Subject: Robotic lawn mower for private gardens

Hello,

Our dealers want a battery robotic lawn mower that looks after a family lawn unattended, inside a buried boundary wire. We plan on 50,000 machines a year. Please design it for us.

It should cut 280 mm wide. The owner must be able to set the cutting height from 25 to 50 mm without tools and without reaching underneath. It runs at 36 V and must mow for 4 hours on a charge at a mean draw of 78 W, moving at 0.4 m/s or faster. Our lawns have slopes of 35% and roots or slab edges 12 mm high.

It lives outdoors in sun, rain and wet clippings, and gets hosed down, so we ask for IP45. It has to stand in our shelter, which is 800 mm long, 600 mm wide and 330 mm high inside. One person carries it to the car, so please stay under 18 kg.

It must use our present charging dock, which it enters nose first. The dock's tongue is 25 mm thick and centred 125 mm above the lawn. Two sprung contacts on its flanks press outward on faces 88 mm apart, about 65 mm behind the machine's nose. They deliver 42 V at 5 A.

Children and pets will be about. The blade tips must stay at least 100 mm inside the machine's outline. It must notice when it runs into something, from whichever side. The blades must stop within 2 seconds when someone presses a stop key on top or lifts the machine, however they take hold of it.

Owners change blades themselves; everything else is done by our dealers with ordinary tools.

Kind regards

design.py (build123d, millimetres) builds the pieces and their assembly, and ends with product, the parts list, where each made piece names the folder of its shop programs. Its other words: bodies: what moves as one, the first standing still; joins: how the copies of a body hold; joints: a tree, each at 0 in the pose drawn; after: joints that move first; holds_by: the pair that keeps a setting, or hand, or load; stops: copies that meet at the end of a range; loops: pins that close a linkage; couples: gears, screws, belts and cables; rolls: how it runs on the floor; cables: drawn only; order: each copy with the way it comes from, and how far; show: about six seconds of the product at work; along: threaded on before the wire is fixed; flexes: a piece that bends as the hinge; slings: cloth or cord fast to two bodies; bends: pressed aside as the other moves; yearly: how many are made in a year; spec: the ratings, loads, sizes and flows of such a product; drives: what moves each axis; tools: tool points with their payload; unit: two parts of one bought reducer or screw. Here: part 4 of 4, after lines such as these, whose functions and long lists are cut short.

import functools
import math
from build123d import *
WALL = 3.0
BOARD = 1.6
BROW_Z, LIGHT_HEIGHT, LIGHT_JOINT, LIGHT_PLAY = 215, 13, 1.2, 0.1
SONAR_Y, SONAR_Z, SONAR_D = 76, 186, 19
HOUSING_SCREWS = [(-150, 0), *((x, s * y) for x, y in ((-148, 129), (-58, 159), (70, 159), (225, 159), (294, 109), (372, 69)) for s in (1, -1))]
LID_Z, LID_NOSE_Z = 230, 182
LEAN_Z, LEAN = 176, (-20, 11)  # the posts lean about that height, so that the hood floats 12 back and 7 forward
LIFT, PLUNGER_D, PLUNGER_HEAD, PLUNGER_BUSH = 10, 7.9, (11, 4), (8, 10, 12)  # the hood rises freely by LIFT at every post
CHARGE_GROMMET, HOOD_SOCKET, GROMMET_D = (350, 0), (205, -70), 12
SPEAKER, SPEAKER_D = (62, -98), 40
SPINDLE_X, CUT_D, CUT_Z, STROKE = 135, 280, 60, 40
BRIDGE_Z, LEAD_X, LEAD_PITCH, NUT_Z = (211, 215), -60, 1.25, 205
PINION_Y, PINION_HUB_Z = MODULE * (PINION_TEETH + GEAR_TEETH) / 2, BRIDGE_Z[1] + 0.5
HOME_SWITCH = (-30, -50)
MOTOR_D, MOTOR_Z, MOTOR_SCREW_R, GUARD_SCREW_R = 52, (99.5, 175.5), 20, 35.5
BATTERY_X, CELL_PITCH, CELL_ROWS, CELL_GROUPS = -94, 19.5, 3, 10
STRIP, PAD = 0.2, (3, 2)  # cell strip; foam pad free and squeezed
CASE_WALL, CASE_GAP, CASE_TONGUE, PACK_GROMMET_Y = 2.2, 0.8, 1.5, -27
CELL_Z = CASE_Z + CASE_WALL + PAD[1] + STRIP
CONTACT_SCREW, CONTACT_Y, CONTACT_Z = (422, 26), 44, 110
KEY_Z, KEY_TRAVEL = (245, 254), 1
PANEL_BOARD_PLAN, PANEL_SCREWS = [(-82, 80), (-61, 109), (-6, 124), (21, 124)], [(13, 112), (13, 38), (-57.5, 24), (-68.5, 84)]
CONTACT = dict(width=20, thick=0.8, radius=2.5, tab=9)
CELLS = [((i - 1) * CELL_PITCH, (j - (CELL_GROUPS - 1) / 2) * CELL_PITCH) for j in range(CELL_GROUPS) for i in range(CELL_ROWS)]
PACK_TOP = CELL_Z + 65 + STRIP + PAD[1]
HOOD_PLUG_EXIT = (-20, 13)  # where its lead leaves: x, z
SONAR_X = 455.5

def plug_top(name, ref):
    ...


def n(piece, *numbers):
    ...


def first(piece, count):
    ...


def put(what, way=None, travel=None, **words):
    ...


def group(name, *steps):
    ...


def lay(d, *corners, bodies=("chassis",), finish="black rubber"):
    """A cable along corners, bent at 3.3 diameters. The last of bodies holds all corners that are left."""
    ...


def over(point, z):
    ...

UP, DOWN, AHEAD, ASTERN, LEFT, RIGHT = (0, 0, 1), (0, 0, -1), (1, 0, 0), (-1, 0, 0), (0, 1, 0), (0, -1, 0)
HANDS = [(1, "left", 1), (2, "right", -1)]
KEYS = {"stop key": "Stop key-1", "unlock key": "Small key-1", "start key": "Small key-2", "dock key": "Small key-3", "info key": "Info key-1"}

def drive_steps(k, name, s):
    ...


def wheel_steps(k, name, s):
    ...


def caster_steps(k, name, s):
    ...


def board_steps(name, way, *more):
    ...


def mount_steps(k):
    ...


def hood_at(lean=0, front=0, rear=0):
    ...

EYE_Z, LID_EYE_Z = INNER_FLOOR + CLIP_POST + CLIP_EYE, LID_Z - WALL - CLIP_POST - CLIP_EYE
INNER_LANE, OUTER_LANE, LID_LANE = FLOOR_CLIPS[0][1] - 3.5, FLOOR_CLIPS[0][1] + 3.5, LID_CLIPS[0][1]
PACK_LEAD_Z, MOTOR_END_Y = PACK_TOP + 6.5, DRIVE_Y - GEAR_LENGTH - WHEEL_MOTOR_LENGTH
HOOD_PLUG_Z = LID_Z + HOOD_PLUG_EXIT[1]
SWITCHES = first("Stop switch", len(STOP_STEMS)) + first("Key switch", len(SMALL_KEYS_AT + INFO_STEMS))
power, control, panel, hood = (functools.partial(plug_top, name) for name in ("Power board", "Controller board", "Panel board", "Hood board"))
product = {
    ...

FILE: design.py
    "tools": [{"on": "Cutting disc-1", "at": [SPINDLE_X, 0, CUT_Z], "payload_kg": 0}],

    # Rails: 36 V (42 V full) from the pack through its protection board to power board J1, a 10 A fuse and the main switch, a MOSFET. The unlock
    #   key or the dock turns that on, and the processor holds it; switched off, every bridge and rail is dead and the mower draws 0.1 mA. The dock's
    #   42 V, 5 A come in by the two contacts at J2, through diodes and an 8 A fuse, so that the contacts are dead away from the dock. 12 V 1.5 A from
    #   the power board's converter feeds gate drives, height motor and hood; 5 V 0.1 A the Hall sensors; 3.3 V 2 A, made on the controller board,
    #   its processor and radio, the panel, the sensor board and the lift board.
    # Wheel motors (2 A peak) and cutting motor (5 A peak): a three-phase bridge each on the power board, J3, J4 and J5, with their Hall sensors in
    #   the same cable. The bridges brake them. The cutter's cable also brings its winding thermistor: above 100 C the mower slows down, at 120 C it rests.
    # Height motor (limited to 0.6 A) and encoder: bridge on the controller board, J6; home switch: J4. Power board J6 to controller J1 carries 12 V,
    #   5 V, the CAN bus, the stop loop and the wake line.
    # Keys, rain electrodes and light bar: panel board J1 to controller J2; loudspeaker: panel J2; lift board: panel J3. The stop loop runs from 3.3 V
    #   on the panel through the stop key's two normally closed switches to the power board. The key, a broken wire or a loose plug opens it; that
    #   clears a latch, which brakes the wheels and the cutter through their bridges without the processors until it is set again. The panel's expander reads
    #   the loop between the two switches as a second channel. The loop carries 0.7 mA.
    # Wire coils and the front magnet's sensor: sensor board J1 to controller J3. The hood has its own bus and a fused 12 V: controller J5 to the hood
    #   socket, hood plug to hood board J1; ultrasonic units and LED strip: hood board J2, J3 and J4. There is no fan.
    # The three leads to the upper housing lie in loops that let it be held 180 above the lower one; the hood's lead lets the hood be held 300 up.
    # The pack's nine balance taps and its thermistor's wires run beside its two inner leads and aren't drawn
    "cables": [
        *(lay(6, (0, s * MOTOR_END_Y, EYE_Z), (0, s * 17, EYE_Z), (48, s * 17, EYE_Z), (62, s * 50, EYE_Z), (62, s * INNER_LANE, EYE_Z),
              (208, s * INNER_LANE, EYE_Z), (208, s * INNER_LANE, 160), over(power(ref), 160), power(ref))
          for s, ref in ((1, "J3"), (-1, "J4"))),
        lay(6, (SPINDLE_X, 0, MOTOR_Z[1]), (SPINDLE_X, 0, 220), (215, 0, 220), over(power("J5"), 165), power("J5"),
            bodies=("carrier", "carrier", "carrier", "chassis")),
        lay(6, (BATTERY_X, PACK_GROMMET_Y, PACK_TOP + BOARD), (BATTERY_X, PACK_GROMMET_Y, 176), (BATTERY_X, -OUTER_LANE, 176), (36, -OUTER_LANE, 176),
            (36, -OUTER_LANE, EYE_Z), (230, -OUTER_LANE, EYE_Z), (230, -OUTER_LANE, 165), over(power("J1"), 165), power("J1"), finish="red rubber"),
        *(lay(2.5, (BATTERY_X - 13, s * CELLS[-1][1], CELL_Z + 65 + STRIP), (BATTERY_X - 13, s * CELLS[-1][1], PACK_LEAD_Z), (BATTERY_X - 13, end, PACK_LEAD_Z),
              finish=finish) for s, end, finish in ((1, 36, "red rubber"), (-1, -16, "black rubber"))),
        *(lay(2.5, (CONTACT_SCREW[0] - CONTACT["width"] / 2, s * CONTACT_Y, 116), (396, s * CONTACT_Y, 116), (384, s * 30, 103),
              (CHARGE_GROMMET[0], s * 2, 103), (CHARGE_GROMMET[0], s * 2, 128),
              (292, 8 + s * 2, 128), (290, 8 + s * 2, 146), (power("J2")[0] - 2, 8 + s * 2, 146), (power("J2")[0] - 2, 8 + s * 2, power("J2")[2]),
              finish=finish) for s, finish in ((1, "red rubber"), (-1, "black rubber"))),
        lay(5, control("J1"), over(control("J1"), 192), (36, OUTER_LANE, 192), (36, OUTER_LANE, EYE_Z), (230, OUTER_LANE, EYE_Z), (230, OUTER_LANE, 160),
            over(power("J6"), 160), power("J6"), finish="grey rubber"),
        lay(4, (SPINDLE_X + LEAD_X - 12.4, PINION_Y, 188), over(control("J6"), 188), control("J6")),
        lay(2.5, (SPINDLE_X + HOME_SWITCH[0] - 6, HOME_SWITCH[1], BRIDGE_Z[1] + 3), (55, HOME_SWITCH[1], BRIDGE_Z[1] + 3), over(control("J4"), 200),
            control("J4")),
        lay(5, control("J2"), over(control("J2"), 190), (-50, 122, 190), (-115, 122, 190), (-115, 60, 204), over(panel("J1"), 204), panel("J1"),
            finish="grey rubber"),
        lay(4, panel("J3"), over(panel("J3"), 192), over(plug_top("Lift board", "J1"), 192), plug_top("Lift board", "J1"), finish="grey rubber"),
        *(lay(1.6, *((x, y + dy, z) for x, y, z in ((*SPEAKER, LID_Z - WALL - 12), (*SPEAKER, 203 + dy), (-10, -88, 203 + dy),
                                                    over(panel("J2"), 203 + dy), panel("J2"))), finish=finish)
          for dy, finish in ((1.25, "red rubber"), (-1.25, "black rubber"))),
        lay(4, control("J3"), over(control("J3"), 206), (-28, 62, 206), (-28, LID_LANE, 206), (75, LID_LANE, LID_EYE_Z), (210, LID_LANE, LID_EYE_Z), (258, 70, 192),
            (290, -24, 140), over(plug_top("Sensor board", "J1"), 140),
            plug_top("Sensor board", "J1"), finish="grey rubber"),
        lay(4, control("J5"), over(control("J5"), 190), (-60, -72, 190), (-60, -LID_LANE, 200), (70, -LID_LANE, LID_EYE_Z), (185, -LID_LANE, LID_EYE_Z),
            (HOOD_SOCKET[0], -100, 198), (*HOOD_SOCKET, 198), (*HOOD_SOCKET, LID_Z - 15)),
        lay(4, (HOOD_SOCKET[0] + HOOD_PLUG_EXIT[0], HOOD_SOCKET[1], HOOD_PLUG_Z), (150, HOOD_SOCKET[1], HOOD_PLUG_Z), (150, -116, 236), (250, -116, 236),
            (335, -110, 196), (hood("J1")[0], -90, 182), over(hood("J1"), 182), hood("J1"), bodies=("chassis",) * 4 + ("hood",)),
        *(lay(2.5, hood(ref), over(hood(ref), SONAR_Z), (423, s * SONAR_Y, SONAR_Z), (SONAR_X - 20, s * SONAR_Y, SONAR_Z), bodies=("hood",))
          for s, ref in ((1, "J3"), (-1, "J2"))),
        lay(3, hood("J4"), over(hood("J4"), 185), (434, 0, 185), (434, 0, BROW_Z - 7.5), (453, 0, BROW_Z - 7.5), bodies=("hood",))],
    "order": [
        put("Lower housing-1"), put("Service plug-1", DOWN, 15), put("Floor grommet-1", UP, 15), put(first("Cable holder", 8), UP, 70),
        put("Contact holder-1", DOWN, 60), put(first("Charge contact", 2), DOWN, 55), put(first("Contact screw", 2), DOWN, 75),
        *(step for hand in HANDS for step in drive_steps(*hand)),
        group("motor cup", put("Motor cup-1"), put(n("Guide bush", 1, 2), DOWN, 15), put(n("Guide bush", 3, 4), UP, 15),
              put(["Lead nut-1", "Home magnet-1"], UP, 20), put("Motor pad-1", UP, 120),
              put(["Cutter stator-1", "Cutter rotor-1"], UP, 140), put("Motor washer-1", DOWN, 25), put(first("Motor screw", 4), DOWN, 30),
              put("Disc driver-1", DOWN, 20), put("Cross pin-1", AHEAD, 25)),
        group("bridge", put("Height bridge-1"), put(["Height gearmotor-1", "Height gearmotor shaft-1"], DOWN, 20), put(first("Gearmotor screw", 2), UP, 15),
              put("Home switch-1", UP, 10)),
        group("height base", put("Height base-1"), put(first("Guide rod", 2), UP, 45), put(n("Rod screw", 1, 2), DOWN, 15)),
        put("Bellows-1", UP, 80), put("@height base", UP, 65), put(first("Base screw", 6), UP, 110), put("@motor cup", UP, 165), put("@bridge", UP, 65),
        put(n("Rod screw", 3, 4), UP, 15),
        put("Lead screw-1", UP, 75), put("Lead screw clip-1", ASTERN, 30), put("Height gear-1", UP, 12), put("Height pinion-1", UP, 12), put("Height pinion clip-1", LEFT, 20),
        put("Sink gasket-1", UP, 70), put("Heat sink-1", UP, 85), put("Thermal pad-1", UP, 65), board_steps("Power board", UP), put("@power board", UP, 65),
        put(first("Power board screw", 4), UP, 80),
        group("bracket", put("Bracket-1"), put(first("Standoff", 4), DOWN, 15)), put("@bracket", UP, 55), put(first("Bracket screw", 4), UP, 70),
        board_steps("Controller board", UP), put("@controller board", UP, 20), put("Controller cover-1", UP, 20), put(first("Controller screw", 4), UP, 30),
        group("cell pack", put("Cell spacer-1"), put(first("Cell", len(CELLS)), UP, 20), put("Cell spacer-2", UP, 20),
              put(n("Cell link", 1, 3, 5, 7, 9), DOWN, 10), put(n("Cell link", 2, 4, 6, 8) + first("Cell terminal", 2), UP, 10),
              put("Battery pad-1", DOWN, 10), put("Battery pad-2", UP, 10), put("Protection board-1", UP, 10)),
        group("battery cover", put("Battery cover-1"), put("Pack grommet-1", UP, 10)),
        group("battery", put("Battery case-1"), put("@cell pack", UP, 45), put("@battery cover", UP, 50)),
        put("@battery", UP, 105), put(first("Battery screw", 4), UP, 90),
        board_steps("Panel board", DOWN, put(SWITCHES, UP, 10)), board_steps("Sensor board", DOWN), board_steps("Lift board", DOWN),
        group("control unit", put("Control panel-1"), put("Light bar-1", DOWN, 25), put(list(KEYS.values()), DOWN, 30), put("Keymat-1", DOWN, 20),
              put("@panel board", DOWN, 15), put(first("Rain electrode", 2), UP, 25)),
        group("upper housing", put("Upper housing-1"), put(["Loudspeaker-1", "Hood socket-1", *n("Cable holder", 9, 10, 11, 12)], DOWN, 80),
              put(["Socket nut-1", "Speaker membrane-1", *first("Vent", 2)], UP, 15), put("@sensor board", DOWN, 20), put(first("Sensor board screw", 2), DOWN, 25),
              put("@lift board", DOWN, 60), put(first("Lift board screw", 2), DOWN, 70), put("Panel gasket-1", UP, 15), put("@control unit", UP, 20),
              put(first("Panel screw", 2 * len(PANEL_SCREWS)), DOWN, 90)),
        put("Main gasket-1", UP, 75), put("@upper housing", UP, 150), put(first("Housing screw", len(HOUSING_SCREWS)), UP, 85),
        *(step for hand in HANDS for step in caster_steps(*hand) + wheel_steps(*hand)),
        *(step for k in range(1, 5) for step in mount_steps(k)),
        put(first("Mount washer", 8), UP, 25), put(first("Mount screw", 8), UP, 25),
        board_steps("Hood board", DOWN), group("hood module", put("Hood board lid-1"), put("@hood board", DOWN, 15), put("Potting-1", in_place="poured")),
        group("nose", put("Trim panel-1"), put("LED strip-1", UP, 80), put(first("Ultrasonic unit", 2), AHEAD, 40), put("Bumper-1", AHEAD, 340),
              put(first("Nose screw", 2), ASTERN, 30)),
        group("frame", put("Hood frame-1"), put("Rear strip-1", ASTERN, 25), put(first("Strip screw", 2), AHEAD, 25), put("@nose", AHEAD, 80),
              put(first("Skirt screw", 2), DOWN, 25)),
        *(group(name, put(f"{name.capitalize()}-1"), put(f"Magnet holder-{k}", DOWN, 80), put(f"Magnet screw-{k}", DOWN, 95), put(f"Bump magnet-{k}", DOWN, 60))
          for k, name in ((1, "top cover"), (2, "rear cover"))),
        group("hood", put("@top cover"), put("Badge plate-1", UP, 15), put("@hood module", DOWN, 40), put(first("Hood board screw", 2), DOWN, 35),
              put("Light guide-1", DOWN, 90), put("@frame", DOWN, 140), put(n("Frame screw", 1, 2) + first("Trim screw", 4), DOWN, 25),
              put("@rear cover", UP, 100), put(n("Frame screw", 3, 4, 5, 6), DOWN, 70)),
        put("Hood plug-1", UP, 15), put("@hood", UP, 210), put(first("Locking screw", 4), UP, 45),
        put("Disc guard-1", DOWN, 50), put(first("Guard screw", 3), DOWN, 60),
        group("disc", put("Cutting disc-1"), put(first("Blade pin", 3), UP, 20), put(first("Blade", 3), UP, 20)),
        put("Disc carrier-1", DOWN, 30), put("@disc", DOWN, 30), group("hand nut", put("Hand nut-1"), put("Disc lock nut-1", DOWN, 15)),
        put("@hand nut", DOWN, 25)],
    "show": [{"move": {"start key": KEY_TRAVEL, **hood_at()}, "seconds": 0.3}, {"move": {"start key": 0, **hood_at()}, "light": True, "seconds": 0.3},
             {"move": {"cutting height": -30, "disc": 720, **hood_at()}, "seconds": 1.2},
             {"move": {"roll": 600, "disc": 4320, **hood_at()}, "seconds": 1.8, "steady": True}, {"move": {"disc": 4680, **hood_at(LEAN[0])}, "seconds": 0.3},
             {"move": {"roll": 400, "left swivel": 180, "right swivel": 180, "disc": 6120, **hood_at()}, "seconds": 1},
             {"move": {"cutting height": 0, "disc": 6840, **hood_at()}, "seconds": 0.9},
             {"move": {"disc": 6960, **hood_at(front=LIFT, rear=LIFT)}, "seconds": 0.4}, {"move": hood_at(), "seconds": 0.3}],
    "spec": {"size": [705, 525, 291], "grams": 15700, "volts": 36, "watts": 78, "run_hours": 4, "ip": 45},
}
